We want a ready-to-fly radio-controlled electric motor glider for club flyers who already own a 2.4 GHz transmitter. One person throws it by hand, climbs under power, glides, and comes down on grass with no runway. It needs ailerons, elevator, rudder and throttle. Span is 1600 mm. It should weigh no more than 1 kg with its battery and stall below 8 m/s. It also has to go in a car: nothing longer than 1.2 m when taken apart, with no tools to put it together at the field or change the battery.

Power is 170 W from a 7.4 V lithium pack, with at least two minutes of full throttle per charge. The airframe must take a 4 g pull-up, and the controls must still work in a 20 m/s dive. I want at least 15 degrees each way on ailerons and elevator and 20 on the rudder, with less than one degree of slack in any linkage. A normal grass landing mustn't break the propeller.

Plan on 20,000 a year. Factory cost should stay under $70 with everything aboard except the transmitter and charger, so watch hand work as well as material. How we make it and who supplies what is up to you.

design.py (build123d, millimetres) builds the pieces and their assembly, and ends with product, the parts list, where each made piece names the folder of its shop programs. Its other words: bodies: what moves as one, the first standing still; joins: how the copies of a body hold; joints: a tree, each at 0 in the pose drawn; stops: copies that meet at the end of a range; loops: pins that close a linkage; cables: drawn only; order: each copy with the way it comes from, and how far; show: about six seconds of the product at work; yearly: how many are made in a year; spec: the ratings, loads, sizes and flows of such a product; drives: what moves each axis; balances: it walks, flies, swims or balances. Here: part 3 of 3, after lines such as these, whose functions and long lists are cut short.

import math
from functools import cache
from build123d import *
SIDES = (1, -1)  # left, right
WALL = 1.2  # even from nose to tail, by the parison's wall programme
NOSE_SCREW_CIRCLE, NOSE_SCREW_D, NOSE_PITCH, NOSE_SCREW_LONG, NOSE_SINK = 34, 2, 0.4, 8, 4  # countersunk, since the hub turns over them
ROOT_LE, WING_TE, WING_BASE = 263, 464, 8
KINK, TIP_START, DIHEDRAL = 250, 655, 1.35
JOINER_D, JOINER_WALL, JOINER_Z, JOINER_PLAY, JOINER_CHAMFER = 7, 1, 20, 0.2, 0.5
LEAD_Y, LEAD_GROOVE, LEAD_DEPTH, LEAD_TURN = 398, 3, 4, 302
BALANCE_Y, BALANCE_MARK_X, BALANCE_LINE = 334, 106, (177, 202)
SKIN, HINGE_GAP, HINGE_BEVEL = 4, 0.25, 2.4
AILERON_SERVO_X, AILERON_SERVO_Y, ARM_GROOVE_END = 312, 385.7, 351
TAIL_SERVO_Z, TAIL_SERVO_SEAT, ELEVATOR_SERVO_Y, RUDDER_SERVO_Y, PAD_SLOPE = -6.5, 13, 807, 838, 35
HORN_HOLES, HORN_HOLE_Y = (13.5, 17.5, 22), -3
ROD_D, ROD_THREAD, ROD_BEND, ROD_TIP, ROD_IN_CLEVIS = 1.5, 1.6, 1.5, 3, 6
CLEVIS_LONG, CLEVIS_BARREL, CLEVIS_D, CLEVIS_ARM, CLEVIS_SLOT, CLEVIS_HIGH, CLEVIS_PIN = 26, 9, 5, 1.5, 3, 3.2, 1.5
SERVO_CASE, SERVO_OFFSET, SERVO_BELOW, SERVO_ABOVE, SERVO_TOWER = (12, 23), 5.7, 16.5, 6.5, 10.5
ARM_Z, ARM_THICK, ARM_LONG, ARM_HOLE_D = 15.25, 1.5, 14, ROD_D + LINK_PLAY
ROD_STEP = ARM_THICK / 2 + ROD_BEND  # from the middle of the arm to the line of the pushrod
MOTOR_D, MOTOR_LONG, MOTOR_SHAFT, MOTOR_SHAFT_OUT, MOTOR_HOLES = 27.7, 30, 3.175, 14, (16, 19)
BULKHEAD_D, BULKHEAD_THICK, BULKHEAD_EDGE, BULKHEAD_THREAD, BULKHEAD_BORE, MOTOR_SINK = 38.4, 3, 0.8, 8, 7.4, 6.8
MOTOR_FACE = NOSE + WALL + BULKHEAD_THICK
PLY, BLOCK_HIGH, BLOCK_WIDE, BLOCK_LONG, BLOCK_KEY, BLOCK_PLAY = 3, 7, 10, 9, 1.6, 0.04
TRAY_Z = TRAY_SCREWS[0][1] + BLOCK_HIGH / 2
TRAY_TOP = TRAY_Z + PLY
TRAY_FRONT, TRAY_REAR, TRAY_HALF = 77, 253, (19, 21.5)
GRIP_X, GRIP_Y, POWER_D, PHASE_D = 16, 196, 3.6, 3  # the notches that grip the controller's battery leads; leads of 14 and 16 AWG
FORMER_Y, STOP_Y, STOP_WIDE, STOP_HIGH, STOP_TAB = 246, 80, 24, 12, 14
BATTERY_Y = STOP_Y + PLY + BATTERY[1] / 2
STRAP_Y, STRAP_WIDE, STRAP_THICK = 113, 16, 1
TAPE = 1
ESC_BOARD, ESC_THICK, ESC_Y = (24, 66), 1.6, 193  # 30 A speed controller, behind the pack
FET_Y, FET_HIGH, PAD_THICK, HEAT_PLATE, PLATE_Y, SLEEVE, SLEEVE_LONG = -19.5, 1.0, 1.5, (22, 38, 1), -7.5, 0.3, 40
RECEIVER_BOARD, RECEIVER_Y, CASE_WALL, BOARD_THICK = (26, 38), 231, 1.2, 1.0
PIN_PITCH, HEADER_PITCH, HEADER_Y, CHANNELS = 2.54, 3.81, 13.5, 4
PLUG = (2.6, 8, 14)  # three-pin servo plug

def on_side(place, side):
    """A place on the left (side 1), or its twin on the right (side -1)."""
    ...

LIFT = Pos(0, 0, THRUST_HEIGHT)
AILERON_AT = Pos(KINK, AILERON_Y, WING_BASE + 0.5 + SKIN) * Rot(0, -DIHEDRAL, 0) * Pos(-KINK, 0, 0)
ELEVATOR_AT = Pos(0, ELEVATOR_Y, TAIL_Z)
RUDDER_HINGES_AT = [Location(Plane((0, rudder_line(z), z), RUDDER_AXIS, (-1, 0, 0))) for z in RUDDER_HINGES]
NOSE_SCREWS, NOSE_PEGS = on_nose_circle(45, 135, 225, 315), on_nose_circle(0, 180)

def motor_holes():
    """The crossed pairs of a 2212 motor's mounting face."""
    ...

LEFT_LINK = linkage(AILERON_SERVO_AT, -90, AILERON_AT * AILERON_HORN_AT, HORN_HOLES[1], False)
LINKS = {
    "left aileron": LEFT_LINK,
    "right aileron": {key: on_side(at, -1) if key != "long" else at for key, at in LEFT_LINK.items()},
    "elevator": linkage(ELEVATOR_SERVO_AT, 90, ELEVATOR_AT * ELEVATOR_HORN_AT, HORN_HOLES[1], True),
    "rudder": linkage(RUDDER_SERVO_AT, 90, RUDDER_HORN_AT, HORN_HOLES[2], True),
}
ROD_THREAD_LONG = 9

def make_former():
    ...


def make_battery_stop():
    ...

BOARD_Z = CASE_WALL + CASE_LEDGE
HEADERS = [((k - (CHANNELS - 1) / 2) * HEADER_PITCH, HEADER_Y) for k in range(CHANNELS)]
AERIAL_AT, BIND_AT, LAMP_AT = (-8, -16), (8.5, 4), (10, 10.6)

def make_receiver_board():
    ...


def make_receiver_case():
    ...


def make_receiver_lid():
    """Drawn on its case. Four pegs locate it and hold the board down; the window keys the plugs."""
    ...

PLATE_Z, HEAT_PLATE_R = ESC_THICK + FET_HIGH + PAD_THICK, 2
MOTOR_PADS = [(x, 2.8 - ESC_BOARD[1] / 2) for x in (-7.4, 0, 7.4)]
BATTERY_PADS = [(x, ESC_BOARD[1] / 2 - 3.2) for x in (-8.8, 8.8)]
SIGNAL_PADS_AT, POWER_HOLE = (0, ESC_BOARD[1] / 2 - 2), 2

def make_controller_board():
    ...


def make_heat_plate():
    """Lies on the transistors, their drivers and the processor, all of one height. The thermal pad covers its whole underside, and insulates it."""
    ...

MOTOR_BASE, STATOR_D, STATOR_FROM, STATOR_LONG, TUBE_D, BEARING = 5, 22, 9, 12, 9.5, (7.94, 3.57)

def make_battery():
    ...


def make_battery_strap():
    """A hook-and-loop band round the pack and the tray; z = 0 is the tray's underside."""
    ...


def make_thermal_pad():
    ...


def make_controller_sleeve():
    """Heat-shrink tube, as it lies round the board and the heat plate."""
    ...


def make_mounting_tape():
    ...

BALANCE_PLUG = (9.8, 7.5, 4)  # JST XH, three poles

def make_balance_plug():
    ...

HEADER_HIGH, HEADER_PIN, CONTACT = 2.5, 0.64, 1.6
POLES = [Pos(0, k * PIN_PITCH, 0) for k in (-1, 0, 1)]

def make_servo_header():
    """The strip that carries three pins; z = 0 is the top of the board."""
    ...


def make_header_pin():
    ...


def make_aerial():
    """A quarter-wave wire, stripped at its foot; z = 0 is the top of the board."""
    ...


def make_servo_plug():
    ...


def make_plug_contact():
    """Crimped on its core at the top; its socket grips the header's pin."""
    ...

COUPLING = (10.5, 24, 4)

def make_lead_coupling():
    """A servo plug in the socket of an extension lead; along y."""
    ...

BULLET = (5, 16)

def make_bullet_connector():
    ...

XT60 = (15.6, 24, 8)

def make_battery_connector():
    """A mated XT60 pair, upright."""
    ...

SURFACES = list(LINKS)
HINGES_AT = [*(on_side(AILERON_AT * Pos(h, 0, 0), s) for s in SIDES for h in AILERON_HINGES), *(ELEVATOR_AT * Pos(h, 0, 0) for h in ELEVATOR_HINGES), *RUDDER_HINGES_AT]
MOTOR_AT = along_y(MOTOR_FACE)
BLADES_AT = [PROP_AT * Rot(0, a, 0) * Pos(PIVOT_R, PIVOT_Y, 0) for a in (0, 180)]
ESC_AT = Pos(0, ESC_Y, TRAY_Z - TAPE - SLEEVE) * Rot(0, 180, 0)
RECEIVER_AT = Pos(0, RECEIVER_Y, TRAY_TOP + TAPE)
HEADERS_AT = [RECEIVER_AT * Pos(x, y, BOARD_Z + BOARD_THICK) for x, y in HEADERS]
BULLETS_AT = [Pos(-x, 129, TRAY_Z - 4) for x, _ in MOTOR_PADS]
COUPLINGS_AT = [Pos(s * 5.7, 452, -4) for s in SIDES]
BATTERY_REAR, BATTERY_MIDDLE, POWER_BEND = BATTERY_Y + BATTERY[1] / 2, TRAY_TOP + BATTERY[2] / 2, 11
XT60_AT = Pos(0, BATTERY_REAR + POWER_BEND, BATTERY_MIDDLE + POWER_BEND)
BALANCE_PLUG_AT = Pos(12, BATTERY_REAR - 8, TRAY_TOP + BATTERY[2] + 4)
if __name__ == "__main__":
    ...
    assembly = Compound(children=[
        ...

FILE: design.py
        LIFT * Location((0, FORMER_Y + PLY / 2, 0), (90, 0, 0)) * make_former(),  # Former-1
        LIFT * Location((0, STOP_Y + PLY, 0), (90, 0, 0)) * make_battery_stop(),  # Battery stop-1
        LIFT * Pos(0, BATTERY_Y, TRAY_TOP) * make_battery(),  # Battery-1
        LIFT * Pos(0, STRAP_Y, TRAY_Z) * make_battery_strap(),  # Battery strap-1
        LIFT * XT60_AT * make_battery_connector(),  # Battery connector-1
        LIFT * BALANCE_PLUG_AT * make_balance_plug(),  # Balance plug-1
        LIFT * ESC_AT * make_controller_board(),  # Controller board-1
        LIFT * ESC_AT * Pos(0, PLATE_Y, PLATE_Z - PAD_THICK) * make_thermal_pad(),  # Thermal pad-1
        LIFT * ESC_AT * Pos(0, PLATE_Y, PLATE_Z) * make_heat_plate(),  # Heat plate-1
        LIFT * ESC_AT * make_controller_sleeve(),  # Controller sleeve-1
        *[LIFT * at * make_mounting_tape() for at in (Pos(0, ESC_Y + PLATE_Y, TRAY_Z - TAPE), Pos(0, RECEIVER_Y, TRAY_TOP))],  # Mounting tape
        LIFT * RECEIVER_AT * make_receiver_case(),  # Receiver case-1
        LIFT * RECEIVER_AT * Pos(0, 0, BOARD_Z) * make_receiver_board(),  # Receiver board-1
        LIFT * RECEIVER_AT * Pos(*AERIAL_AT, BOARD_Z + BOARD_THICK) * make_aerial(),  # Aerial-1
        LIFT * RECEIVER_AT * make_receiver_lid(),  # Receiver lid-1
        *[LIFT * at * make_servo_header() for at in HEADERS_AT],  # Servo header
        *[LIFT * at * pole * make_header_pin() for at in HEADERS_AT for pole in POLES],  # Header pin
        *[LIFT * at * Pos(0, 0, HEADER_HIGH) * make_servo_plug() for at in HEADERS_AT],  # Servo plug
        *[LIFT * at * Pos(0, 0, HEADER_HIGH) * pole * make_plug_contact() for at in HEADERS_AT for pole in POLES],  # Plug contact
        *[LIFT * at * make_lead_coupling() for at in COUPLINGS_AT],  # Lead coupling
        *[LIFT * at * make_bullet_connector() for at in BULLETS_AT],  # Bullet connector
    ])


# ---- The product

def point(place, *local):
    """A point of a place, in the product's frame."""
    return [round(v, 4) for v in (LIFT * place * Pos(*local or (0, 0, 0))).position]


def way(place, *local):
    return [round(v, 6) for v in Plane(place).from_local_coords(local) - place.position]


def copies(name, *numbers):
    return [f"{name}-{k}" for k in numbers]


def put(names, come_from, travel):
    return {"put": names, "from": list(come_from), "travel": travel}


def made(name, material, finish):
    return {name: {"folder": name.lower().replace(" ", "_"), "material": material, "finish": finish}}


def bought(name, finish, material, grams, **more):
    return {"bought": name, "finish": finish, "material": material, "grams": grams, **more}


def thread(male, d, pitch, start, end):
    return {"male": male, "d": d, "pitch": pitch, "from": list(start), "to": list(end)}


def cable(d, colour, *points):
    """Through points in stations; the first and the last give their direction too."""
    return {"d": d, "finish": f"{colour} plastic", "through": [["airframe", point(Pos(), *p[:3]), *([list(p[3])] if p[3:] else [])] for p in points]}


UP, DOWN, AFT, FORE, LEFT, RIGHT = (0, 0, 1), (0, 0, -1), (0, 1, 0), (0, -1, 0), (1, 0, 0), (-1, 0, 0)
WHITE, BLACK, NATURAL = "#f4f4f4 plastic", "black plastic", "#d8d8d4 plastic"
MOTOR = "brushless outrunner motor 2212, 1400 rpm/V, 7.4 V 23 A 170 W"
SERVO = "9 g servo, 4.8 to 6 V 0.6 A, 0.15 N m, with its arm"
CLEVIS = "nylon snap clevis M1.6, pin 1.5, with its keeper"
HEADER, SERVO_PLUG = "pin header, 3 poles at 2.54 mm, 3 A", "servo plug, 3 poles at 2.54 mm, 3 A"
RODS = ["Aileron pushrod-1", "Aileron pushrod-2", "Elevator pushrod-1", "Rudder pushrod-1"]
CLEVISES = ["Clevis-1", "Clevis-2", "Tail clevis-1", "Tail clevis-2"]
FOAM_SURFACES = ["Left aileron-1", "Right aileron-1", "Elevator-1", "Rudder-1"]
FOAM_PANELS = ["Left wing-1", "Right wing-1", "Tailplane-1", "Fin-1"]
STIFFENERS = [["Aileron stiffener-1"], ["Aileron stiffener-2"], ["Tail spar-2"], []]
THROWS = (20, 20, 20, 25)
SURFACE_AXES = [AILERON_AT, on_side(AILERON_AT, -1), ELEVATOR_AT, RUDDER_HINGES_AT[0]]
SERVO_TORQUE, SERVO_SPEED, BLADE_FOLD = 0.15, 500, 82  # there a blade meets the nose
ROD_PITCH = 0.35
POLE_NUMBERS = range(1, CHANNELS * len(POLES) + 1)

pieces = {}
for name in ("Left wing", "Right wing", "Left aileron", "Right aileron", "Tailplane", "Elevator", "Fin", "Rudder"):
    pieces |= made(name, "foam", WHITE)
for name in ("Fuselage", "Left wing seat", "Right wing seat", "Tail seat", "Fin foot", "Tray block"):
    pieces |= made(name, "ABS", WHITE)
for name in ("Canopy", "Canopy tongue", "Canopy catch", "Receiver case", "Receiver lid"):
    pieces |= made(name, "ABS", BLACK)
for name in ("Wing latch", "Hinge fork", "Hinge tongue"):
    pieces |= made(name, "PA6", BLACK)
for name in ("Horn", "Backplate"):
    pieces |= made(name, "PA6", NATURAL)
for name in ("Blade", "Hub"):
    pieces |= made(name, "PA6-GF30", BLACK)
for name in ("Main joiner", "Front joiner", "Collet", "Driver"):
    pieces |= made(name, "aluminium 6061-T6", "aluminium")
for name, link in (("Aileron pushrod", LEFT_LINK), ("Elevator pushrod", LINKS["elevator"]), ("Rudder pushrod", LINKS["rudder"])):
    pieces |= made(name, "stainless steel 420", "stainless steel")
    pieces[name]["threads"] = [thread(True, ROD_THREAD, ROD_PITCH, (0, link["long"], ROD_STEP), (0, link["long"] - ROD_THREAD_LONG, ROD_STEP))]
pieces |= made("Spinner", "ABS", "#d8232a plastic") | made("Tray", "plywood", "plywood") | made("Former", "plywood", "plywood") | made("Battery stop", "plywood", "plywood")
pieces |= made("Receiver board", "FR4", "green") | made("Controller board", "FR4", "green") | made("Heat plate", "aluminium 5052-H32", "aluminium")
pieces |= made("Motor bulkhead", "zinc", "zinc")
pieces["Motor bulkhead"]["threads"] = [thread(False, NOSE_SCREW_D, NOSE_PITCH, (x, y, 0), (x, y, BULKHEAD_THREAD)) for x, y in NOSE_SCREWS]
pieces["Clevis"] = bought(CLEVIS, BLACK, "PA6", 0.35, flexible=True, threads=[thread(False, ROD_THREAD, ROD_PITCH, (0, -CLEVIS_LONG, 0), (0, ROD_IN_CLEVIS + 2 - CLEVIS_LONG, 0))])
pieces |= {
    "Tail clevis": pieces["Clevis"] | {"finish": NATURAL},
    "Clevis keeper": bought(CLEVIS, "clear", "silicone", 0.04),
    "Nose screw": bought("countersunk screw ISO 7046 M2 x 8", "zinc steel", "steel", 0.2,
                         threads=[thread(True, NOSE_SCREW_D, NOSE_PITCH, (0, 0, -NOSE_SCREW_LONG), (0, 0, (NOSE_SCREW_D - NOSE_SINK) / 2))]),
    "Short screw": {"bought": "TAPPING 2.2x8"},
    "Side screw": {"bought": "TAPPING 2.2x9.5"},
    "Tail screw": {"bought": "TAPPING 2.2x13"},
    "Motor screw": {"bought": "ISO10642 M3x8"},  # set with thread-locking compound
    "Blade pin": {"bought": "ISO7045 M3x16"},  # of class 8.8
    "Blade nut": {"bought": "ISO10511 M3"},
    "Propeller nut": {"bought": "ISO4032 M5"},  # runs down by the fingers until the cone bites, and is tightened to 1.5 N m against the hub
    "Propeller washer": {"bought": "ISO7089 M5"},
    "Pin": {"bought": "ISO2338 1.5x6"},
    "Motor base": bought(MOTOR, "#2457a8 paint", "aluminium", 7, threads=[thread(False, 3, 0.5, (x, y, 0), (x, y, MOTOR_BASE)) for x, y in motor_holes()]),
    "Motor stator": bought(MOTOR, "steel", "steel", 13),
    "Motor windings": bought(MOTOR, "copper", "copper", 9),
    "Motor bearing": bought(MOTOR, "steel", "steel", 0.9),
    "Motor bell": bought(MOTOR, "#2457a8 paint", "steel", 18.5),
    "Motor shaft": bought(MOTOR, "steel", "steel", 2.7),
    "Servo case": bought(SERVO, BLACK, "ABS", 8.3),
    "Servo output": bought(SERVO, NATURAL, "PA6", 0.7),
    "Main socket": bought("glass-fibre tube 8 x 7.2 x 311, one end plugged", "#3a3a3a plastic", "glass fibre", 5.7),
    "Front socket": bought("glass-fibre tube 8 x 7.2 x 185, one end plugged", "#3a3a3a plastic", "glass fibre", 3.4),
    "Wing spar": bought("pultruded carbon strip 3 x 4 x 520", BLACK, "carbon fibre", 9.5),
    "Aileron stiffener": bought("pultruded carbon strip 1.5 x 3 x 351", BLACK, "carbon fibre", 2.4),
    "Tail spar": bought("pultruded carbon strip 1.5 x 3 x 405", BLACK, "carbon fibre", 2.8),
    "Battery": bought("lithium-polymer pack 2S 7.4 V 1500 mAh 25 C", "#2b5fa8 plastic", "plastic", 85),  # against its stop the glider balances on its marks; each 10 aft moves the balance by 1
    "Battery strap": bought("hook-and-loop strap 16 x 150", "black fabric", "fabric", 2),
    "Battery connector": bought("XT60 plug and socket, 60 A", "#e8b81c plastic", "PA6", 7),
    "Balance plug": bought("JST XH plug, 3 poles", WHITE, "PA6", 0.3),
    "Thermal pad": bought("insulating thermal pad 22 x 38 x 1.5", "grey rubber", "silicone", 2.8),
    "Controller sleeve": bought("heat-shrink tube 20 x 40", BLACK, "PVC", 0.9, flexible=True),
    "Mounting tape": bought("double-sided foam tape 18 x 32 x 1", "grey rubber", "foam", 0.2),
    "Servo header": bought(HEADER, BLACK, "PA6", 0.06),
    "Header pin": bought(HEADER, "brass", "brass", 0.04),
    "Aerial": bought("insulated wire 1.1 x 31, for 2.4 GHz", "grey plastic", "copper", 0.1),
    "Servo plug": bought(SERVO_PLUG, BLACK, "PA6", 0.2),
    "Plug contact": bought(SERVO_PLUG, "brass", "brass", 0.07),
    "Lead coupling": bought("servo plug and extension socket, 3 poles, 3 A", BLACK, "PA6", 1),
    "Bullet connector": bought("3.5 mm bullet plug and socket in shrink tube, 40 A", "#c0281e plastic", "brass", 1.3),
}

bodies = {
    "airframe": ["Fuselage-1"],
    "propeller": ["Motor bell-1", "Motor shaft-1", "Collet-1", "Driver-1", "Hub-1", "Propeller washer-1", "Propeller nut-1", "Spinner-1",
                  *copies("Side screw", 11, 12), *copies("Blade pin", 1, 2), *copies("Blade nut", 1, 2)],
}
joints = [{"name": "propeller", "type": "hinge", "on": "airframe", "moves": "propeller", "at": point(MOTOR_AT), "axis": list(FORE)}]
drives = [{"joint": "propeller", "by": ["Motor stator-1", "Motor bell-1"], "rated": 0.15, "peak": 0.2, "speed": 10400 * 6, "brake": False}]  # braked by its phases only
stops, loops = [], []
joins = [
    ["Canopy tongue-1", "Canopy-1", "glue"], ["Canopy catch-1", "Canopy-1", "glue"], ["Canopy catch-1", "Fuselage-1", "snap"],
    ["Tail spar-1", "Tailplane-1", "glue"], ["Fin foot-1", "Fin-1", "glue"],
    ["Collet-1", "Motor shaft-1", "clamp"],  # a collet that the nut draws shut in its cone
    ["Driver-1", "Hub-1", "press"], *([servo, "Fuselage-1", "glue"] for servo in copies("Servo case", 3, 4)),
    *([block, "Tray-1", "glue"] for block in copies("Tray block", *range(1, 7))), ["Former-1", "Tray-1", "glue"], ["Battery stop-1", "Tray-1", "glue"],
    ["Thermal pad-1", "Heat plate-1", "glue"],
    ["Battery strap-1", "Tray-1", "tie"], ["Battery strap-1", "Battery-1", "tie"],  # closed by hook and loop
    ["Controller sleeve-1", "Controller board-1", "clamp"], ["Controller sleeve-1", "Heat plate-1", "clamp"],  # shrunk on hot
    ["Mounting tape-1", "Tray-1", "glue"], ["Mounting tape-1", "Controller sleeve-1", "glue"],
    ["Mounting tape-2", "Tray-1", "glue"], ["Mounting tape-2", "Receiver case-1", "glue"], ["Receiver lid-1", "Receiver case-1", "glue"],
    ["Aerial-1", "Receiver board-1", "solder"],
]
for k, at in enumerate(BLADES_AT, 1):  # thrown open by the motor, folded by the airflow
    bodies[f"blade {k}"] = [f"Blade-{k}"]
    joints.append({"name": f"blade {k}", "type": "hinge", "on": "propeller", "moves": f"blade {k}", "at": point(at), "axis": way(at, *UP), "range": [0, BLADE_FOLD], "holds_by": "load"})
    stops.append({"joint": f"blade {k}", "at": 0, "between": [f"Blade-{k}", "Hub-1"]})
for k in POLE_NUMBERS:
    joins += [[f"Header pin-{k}", "Receiver board-1", "solder"], [f"Plug contact-{k}", f"Header pin-{k}", "press"]]  # a sprung socket that pulls off by hand
for k, (wing, seat) in enumerate(zip(FOAM_PANELS, ("Left wing seat-1", "Right wing seat-1")), 1):
    joins += [*([f"{name}-{k}", wing, "glue"] for name in ("Main socket", "Front socket", "Wing spar", "Wing latch", "Servo case")), [f"Wing latch-{k}", seat, "snap"]]

for k, (name, link) in enumerate(LINKS.items(), 1):
    surface, panel, axis, hinges, throw = FOAM_SURFACES[k - 1], FOAM_PANELS[k - 1], SURFACE_AXES[k - 1], range(3 * k - 2, 3 * k + 1), THROWS[k - 1]
    arm, rod, skew = f"{name} servo", f"{name} pushrod", name == "rudder"
    bodies[name] = [surface, *STIFFENERS[k - 1], *copies("Hinge tongue", *hinges), f"Horn-{k}", f"Backplate-{k}", *copies("Short screw", 2 * k - 1, 2 * k)]
    bodies[arm] = [f"Servo output-{k}"]
    bodies[rod] = [RODS[k - 1], CLEVISES[k - 1], f"Clevis keeper-{k}"]
    joints += [
        {"name": name, "type": "hinge", "on": "airframe", "moves": name, "at": point(HINGES_AT[3 * k - 2]), "axis": way(axis, *LEFT), "range": [-throw, throw]},
        {"name": arm, "type": "hinge", "on": "airframe", "moves": arm, "at": point(link["servo"], 0, 0, SERVO_TOWER), "axis": way(link["servo"], *UP)},
        {"name": rod, "type": "ball" if skew else "hinge", "on": arm, "moves": rod, "at": point(link["rod"]), "axis": way(link["servo"], *UP)},
    ]
    loops.append({"between": [rod, name], "at": point(link["clevis"]), "axis": way(link["clevis"], *LEFT), **({"type": "ball"} if skew else {})})
    lever = (SKIN + HORN_HOLES[2 if skew else 1]) / ARM_LONG
    drives.append({"joint": name, "by": [f"Servo case-{k}", f"Servo output-{k}"], "rated": round(0.6 * SERVO_TORQUE * lever, 2),
                   "peak": round(SERVO_TORQUE * lever, 2), "speed": round(SERVO_SPEED / lever), "brake": False})
    joins += [[strip, surface, "glue"] for strip in STIFFENERS[k - 1]]
    for h in hinges:
        joins += [[f"Hinge fork-{h}", panel, "glue"], [f"Hinge tongue-{h}", surface, "glue"], [f"Pin-{h}", f"Hinge fork-{h}", "press"]]  # the foam shuts the pin in


def hinge_groups(k):
    """The three hinges of a control surface, each pinned together aside."""
    return [{"group": f"hinge {h}", "steps": [{"put": [f"Hinge fork-{h}"]}, put([f"Hinge tongue-{h}"], way(HINGES_AT[h - 1], *AFT), 10),
                                              put([f"Pin-{h}"], way(HINGES_AT[h - 1], *LEFT), 10)]} for h in range(3 * k - 2, 3 * k + 1)]


def hinge_steps(k):
    return [put([f"@hinge {h}"], way(HINGES_AT[h - 1], *DOWN), 20) for h in range(3 * k - 2, 3 * k + 1)]


def linkage_steps(k):
    link = LINKS[SURFACES[k - 1]]
    return [put([f"Horn-{k}"], way(link["horn"], *UP), 35), put([f"Backplate-{k}"], way(link["horn"], *DOWN), 8),
            put(copies("Short screw", 2 * k - 1, 2 * k), way(link["horn"], *DOWN), 10),
            {"put": [RODS[k - 1]], "in_place": "threaded"},  # its Z-bend is hooked through the arm
            {"put": [CLEVISES[k - 1], f"Clevis keeper-{k}"], "in_place": "opened"}]  # screwed on the rod, and snapped shut through the horn


def wing_groups(k):
    name, below = SURFACES[k - 1], way(SURFACE_AXES[k - 1], *DOWN)
    return [*hinge_groups(k),
            {"group": name, "steps": [{"put": [FOAM_SURFACES[k - 1]]}, put(STIFFENERS[k - 1], below, 10)]},
            {"group": f"wing {k}", "steps": [
                {"put": [FOAM_PANELS[k - 1]]},
                put([f"Main socket-{k}", f"Front socket-{k}"], RIGHT if k == 1 else LEFT, 320),  # glued on a jig of two rods at the joiners' pitch
                put([f"Wing spar-{k}"], below, 15), put([f"Wing latch-{k}"], DOWN, 15),
                put([f"Servo case-{k}", f"Servo output-{k}"], below, 25), *hinge_steps(k), put([f"@{name}"], way(SURFACE_AXES[k - 1], *UP), 20), *linkage_steps(k)]}]


order = [
    {"put": ["Fuselage-1"]},
    {"group": "motor", "steps": [{"put": ["Motor base-1", "Motor stator-1", "Motor windings-1", *copies("Motor bearing", 1, 2), "Motor bell-1", "Motor shaft-1"]},
                                 put(["Motor bulkhead-1"], FORE, 25), put(copies("Motor screw", 1, 2, 3, 4), FORE, 15)]},
    {"put": ["@motor"], "path": [[0, 80, 0], [0, 0, 80]]},
    put(copies("Nose screw", 1, 2, 3, 4), FORE, 15),
    # each tail servo's lead goes in first, plug ahead, through its window and down the boom to the hatch
    put(["Servo case-3", "Servo output-3"], RIGHT, 30), put(["Servo case-4", "Servo output-4"], LEFT, 30),
    {"put": ["Left wing seat-1"], "path": [[-WALL, 0, 0], [0, -150, 0], [-9, 0, 0], [0, 0, 80]]}, put(copies("Side screw", 7, 8), LEFT, 15),
    {"put": ["Right wing seat-1"], "path": [[WALL, 0, 0], [0, -150, 0], [9, 0, 0], [0, 0, 80]]}, put(copies("Side screw", 9, 10), RIGHT, 15),
    {"put": copies("Lead coupling", 1, 2), "path": [[0, -245, 0], [0, 0, 90]]},
    {"group": "heat plate", "steps": [{"put": ["Heat plate-1"]}, put(["Thermal pad-1"], UP, 10)]},
    {"group": "controller", "steps": [{"put": ["Controller board-1"]}, put(["@heat plate"], DOWN, 15), {"put": ["Controller sleeve-1"], "in_place": "shrunk"}]},
    {"group": "receiver board", "steps": [{"put": ["Receiver board-1"]}, put([*copies("Servo header", 1, 2, 3, 4), *copies("Header pin", *POLE_NUMBERS), "Aerial-1"], UP, 10)]},
    {"group": "receiver", "steps": [{"put": ["Receiver case-1"]}, put(["@receiver board"], UP, 15), put(["Receiver lid-1"], UP, 40)]},
    {"group": "tray", "steps": [{"put": ["Tray-1"]}, put(["Former-1"], DOWN, 10), put(["Battery stop-1"], UP, 10), put(copies("Tray block", *range(1, 7)), DOWN, 10),
                                put(["Mounting tape-1"], DOWN, 10), put(["@controller"], DOWN, 15), put(["Mounting tape-2"], UP, 10), put(["@receiver"], UP, 15)]},
    put(["@tray"], UP, 100),  # it comes out again by its six screws, to free the motor
    put(copies("Side screw", 1, 2, 3), LEFT, 15), put(copies("Side screw", 4, 5, 6), RIGHT, 15),
    put(copies("Bullet connector", 1, 2, 3), UP, 70),  # mated above the tray, and laid back into its window
    put([*copies("Servo plug", 1, 2, 3, 4), *copies("Plug contact", *POLE_NUMBERS)], UP, 70),
    put(["Tail seat-1"], UP, 25),
    *hinge_groups(3),
    {"group": "elevator", "steps": [{"put": ["Elevator-1"]}, put(["Tail spar-2"], DOWN, 10)]},
    {"group": "tailplane", "steps": [{"put": ["Tailplane-1"]}, put(["Tail spar-1"], DOWN, 10), *hinge_steps(3), put(["@elevator"], UP, 20)]},
    put(["@tailplane"], UP, 30),
    {"group": "fin", "steps": [{"put": ["Fin-1"]}, put(["Fin foot-1"], DOWN, 45)]},
    put(["@fin"], UP, 40),
    put(copies("Tail screw", 1, 2), LEFT, 18), put(copies("Tail screw", 3, 4), RIGHT, 18),
    *linkage_steps(3),
    put(["Rudder-1"], AFT, 60), *hinge_groups(4), *hinge_steps(4), *linkage_steps(4),
    put(["Main joiner-1", "Front joiner-1"], LEFT, 360),
    *wing_groups(1), put(["@wing 1"], LEFT, 320),
    *wing_groups(2), put(["@wing 2"], RIGHT, 320),
    put(["Battery-1"], UP, 80), {"put": ["Battery strap-1"], "in_place": "tied"}, put(["Battery connector-1", "Balance plug-1"], UP, 70),
    {"group": "canopy", "steps": [{"put": ["Canopy-1"]}, put(["Canopy tongue-1", "Canopy catch-1"], DOWN, 40)]},
    {"put": ["@canopy"], "turn": {"at": point(Pos(0, 58, 26)), "axis": list(LEFT), "angle": 6}, "path": [[0, 14, 10], [0, 0, 60]]},
    put(["Collet-1"], FORE, 15),
    {"group": "hub", "steps": [{"put": ["Hub-1"]}, put(["Driver-1"], AFT, 10),
                               *(step for k, at in enumerate(BLADES_AT, 1) for step in (put([f"Blade-{k}"], way(at, *LEFT), 12), put([f"Blade pin-{k}"], way(at, *UP), 18),
                                                                                        put([f"Blade nut-{k}"], way(at, *DOWN), 8)))]},
    put(["@hub"], FORE, 25), put(["Propeller washer-1"], FORE, 12), put(["Propeller nut-1"], FORE, 12),
    put(["Spinner-1"], FORE, 25), put(copies("Side screw", 11, 12), FORE, 35),
]


def on_controller(x, y):
    """A solder pad of the speed controller, in stations."""
    return tuple((ESC_AT * Pos(x, y, ESC_THICK + 0.6)).position)


def end_of(place, along, heading):
    return (*(place * Pos(0, along, 0)).position, heading)


def lead(*runs):
    """Three cores side by side. Each run gives the step from core to core, then its points."""
    return [cable(CORE_D, colour, *((*(Vector(p[:3]) + Vector(step) * k), *p[3:]) for step, *points in runs for p in points))
            for k, colour in zip((-1, 0, 1), ("white", "red", "black"))]


def arc(x, y, z, radius, first, last):
    """Points on a circle in side view, each with its heading; 0 degrees is its rear, 90 its top."""
    step = 45 if last > first else -45
    return [(x, y + radius * math.cos(a), z + radius * math.sin(a), (0, round(-step / 45 * math.sin(a), 3), round(step / 45 * math.cos(a), 3)))
            for a in map(math.radians, range(first, last + step, step))]


def plug_top(k, heading):
    return (0, PIN_PITCH, 0), (*(HEADERS_AT[k] * Pos(0, 0, HEADER_HIGH + PLUG[2])).position, heading)


CORE_D, LEAD_Z = 1.0, WING_BASE + LEAD_DEPTH
FLAT, UPRIGHT, AT_PINS = (CORE_D, 0, 0), (0, 0, CORE_D), (PIN_PITCH, 0, 0)
ACROSS_PADS = Plane(ESC_AT).x_dir  # from the controller's signal pad to its ground pad; the board hangs upside down
XT60_Y, XT60_LOW, XT60_TOP = XT60_AT.position.Y, XT60_AT.position.Z, XT60_AT.position.Z + XT60[1]
OVER_PLUGS, Y_LEAD_FORK = (HEADERS_AT[0].position.Y + 11, 23), (0, 330, -12, AFT)
SERVO_END, SERVO_FOOT = SERVO_CASE[1] / 2 - SERVO_OFFSET, SERVO_BELOW - TAIL_SERVO_SEAT - 2
# Rails.
#   7.4 V, 23 A at full throttle (28 A on a full pack): battery -> XT60, which is the main switch -> 14 AWG pair -> speed controller.
#   Three phases, 23 A: the controller's bridge -> 16 AWG leads -> bullet connectors -> motor. The bridge also brakes the motor.
#   5 V, 3 A: the controller's regulator -> throttle lead -> receiver -> three-core 26 AWG leads -> four servos of 0.6 A at stall.
#   3.3 V, 50 mA: the receiver's regulator -> its radio, six-axis sensor and processor.
# Signals: receiver channel 1 -> controller; 2 -> Y-lead -> both aileron servos; 3 and 4 -> the long leads of the elevator and rudder servos.
# In each of these leads the white core is the signal, the red one 5 V and the black one ground.
# The controller cuts the motor, and leaves the 5 V on, above 30 A in its shunt, above 80 C at its thermistor, at low voltage or when
# the signal is lost. The pack is charged outside, by its balance lead.
cables = []
for s, colour, pad in zip(SIDES, ("red", "black"), BATTERY_PADS):
    x, grip, (px, py, pz) = 3.6 * s, GRIP_X * s, on_controller(*pad)
    over = [(x, XT60_Y, XT60_TOP, UP), ((x + grip) / 2, (XT60_Y + GRIP_Y) / 2, XT60_TOP + 13, (0.4 * s, 1, 0)), (grip, GRIP_Y, XT60_TOP, DOWN)]
    under = [*arc(grip, GRIP_Y + 12, TRAY_Z, 12, 180, 225), (grip - 1.5 * s, GRIP_Y + 12, TRAY_Z - 12, (-0.3 * s, 1, 0)), (px, py, pz - 0.9, (-0.3 * s, 0.6, 1))]
    cables += [cable(POWER_D, colour, *run) for run in (arc(x, BATTERY_REAR, XT60_LOW, POWER_BEND, -90, 0), over + under)]
for k, at, pad, colour in zip((1, 0, -1), BULLETS_AT, MOTOR_PADS, ("red", "yellow", "black")):  # both leads sag, so that the connector can be lifted out
    (px, py, pz), x, bend = on_controller(*pad), 1.1 * PHASE_D * k, 3 * PHASE_D
    cables += [cable(PHASE_D, colour, (px, py, pz - 0.9, (0, -1, -1)), (px, py - 11, pz - 5.5, FORE), end_of(at, BULLET[1] / 2, FORE)),
               cable(PHASE_D, colour, *arc(x, MOTOR_FACE + MOTOR_BASE / 2 + bend, -MOTOR_D / 2, bend, 180, 270), (x, 72, -26), ((x + px) / 2, 96, -34, AFT), end_of(at, -BULLET[1] / 2, AFT))]
cables += [
    *lead((FLAT, *arc(12, BATTERY_REAR, BATTERY_MIDDLE + 8, 6, -90, 45)), (AT_PINS, (*(BALANCE_PLUG_AT * Pos(0, BALANCE_PLUG[1] / 2, 2)).position, FORE))),
    *lead((ACROSS_PADS * PIN_PITCH, (*on_controller(*SIGNAL_PADS_AT), (0, 1, -0.5))),
          (ACROSS_PADS * CORE_D, (-2, FORMER_Y, -23, AFT), (-6, TRAY_REAR + 5, -12, UP), (-10, TRAY_REAR + 4, 12)),
          ((-0.7, 0, -0.8), (-8, TRAY_REAR - 3, 22)), plug_top(0, DOWN)),
    *lead(plug_top(1, UP), (FLAT, (HEADERS[1][0], *OVER_PLUGS), (-2, 285, 2), Y_LEAD_FORK)),
]
for s, at in zip(SIDES, COUPLINGS_AT):  # each branch of the Y-lead turns back, so that its socket can be drawn out through the wing seat
    x, y, z = at.position
    cables += [*lead((FLAT, Y_LEAD_FORK, (x, 400, z - 13), *arc(x, y + COUPLING[1] / 2 + 4, z - 6.5, 6.5, -90, 45)), (AT_PINS, end_of(at, COUPLING[1] / 2, FORE))),
               *lead((AT_PINS, end_of(at, -COUPLING[1] / 2, FORE)), (FLAT, (s * 3, LEAD_Y + 14, 0)), ((0.7, 0, -0.7), (s * 5, LEAD_Y + 3, LEAD_Z - 3)),
                     ((0, 0, -CORE_D), *((s * x, LEAD_Y, LEAD_Z, (s, 0, 0)) for x in (14, 30, KINK, LEAD_TURN - 3)),
                      (s * LEAD_TURN, LEAD_Y - 3, LEAD_Z, FORE), (s * LEAD_TURN, AILERON_SERVO_Y + SERVO_END, LEAD_Z, FORE)))]
TO_TAIL_SERVOS = [((FLAT, (0, 760, -6)), (UPRIGHT, (SERVO_FOOT, ELEVATOR_SERVO_Y - SERVO_END, TAIL_SERVO_Z, AFT))),
                  ((FLAT, (0, 760, -15), (0, 817, -16), (-1, 826.5, -11.5), (-SERVO_FOOT, RUDDER_SERVO_Y - SERVO_END, TAIL_SERVO_Z, AFT)),)]
for k, ends in enumerate(TO_TAIL_SERVOS, 2):
    x = HEADERS[k][0]
    cables += lead(plug_top(k, UP), (FLAT, (x, *OVER_PLUGS), (x, 285, -4), (x - 2, 345, -22), (x - 4, 400, -23), (x - 4, 480, -22), (x - 4, 600, -10)), *ends)

product = {
    "name": "Electric motor glider, 1600 mm span",
    "yearly": 20000,
    "pieces": pieces,
    "bodies": bodies,
    "joins": joins,
    "joints": joints,
    "stops": stops,
    "loops": loops,
    "drives": drives,
    "balances": True,
    "cables": cables,
    "order": order,
    "show": [
        {"move": {"left aileron": 20, "right aileron": -20}, "seconds": 0.6},
        {"move": {"left aileron": -20, "right aileron": 20}, "seconds": 0.7},
        {"move": {"left aileron": 0, "right aileron": 0, "elevator": 20, "rudder": 25}, "seconds": 0.5},
        {"move": {"rudder": -25}, "seconds": 0.5},
        {"move": {"elevator": -20}, "seconds": 0.4},
        {"move": {"rudder": 25}, "seconds": 0.5},
        {"move": {"elevator": 0, "rudder": 0, "propeller": 1440}, "seconds": 2.2, "steady": True},
        {"move": {"blade 1": BLADE_FOLD, "blade 2": BLADE_FOLD}, "seconds": 0.8},
    ],
    "spec": {
        "grams": 885, "size": [1600, None, None], "volts": 7.4, "watts": 170,  # 800 g and a battery of 85 g
        "loads": [{"on": "Hub-1", "newtons": 10, "way": list(FORE)},  # thrust on a full pack
                  *({"on": wing, "newtons": 17, "way": list(UP), "at": point(Pos(s * 330, BALANCE_Y, JOINER_Z))} for wing, s in zip(FOAM_PANELS, SIDES))],  # a pull-up at 4 g
    },
}
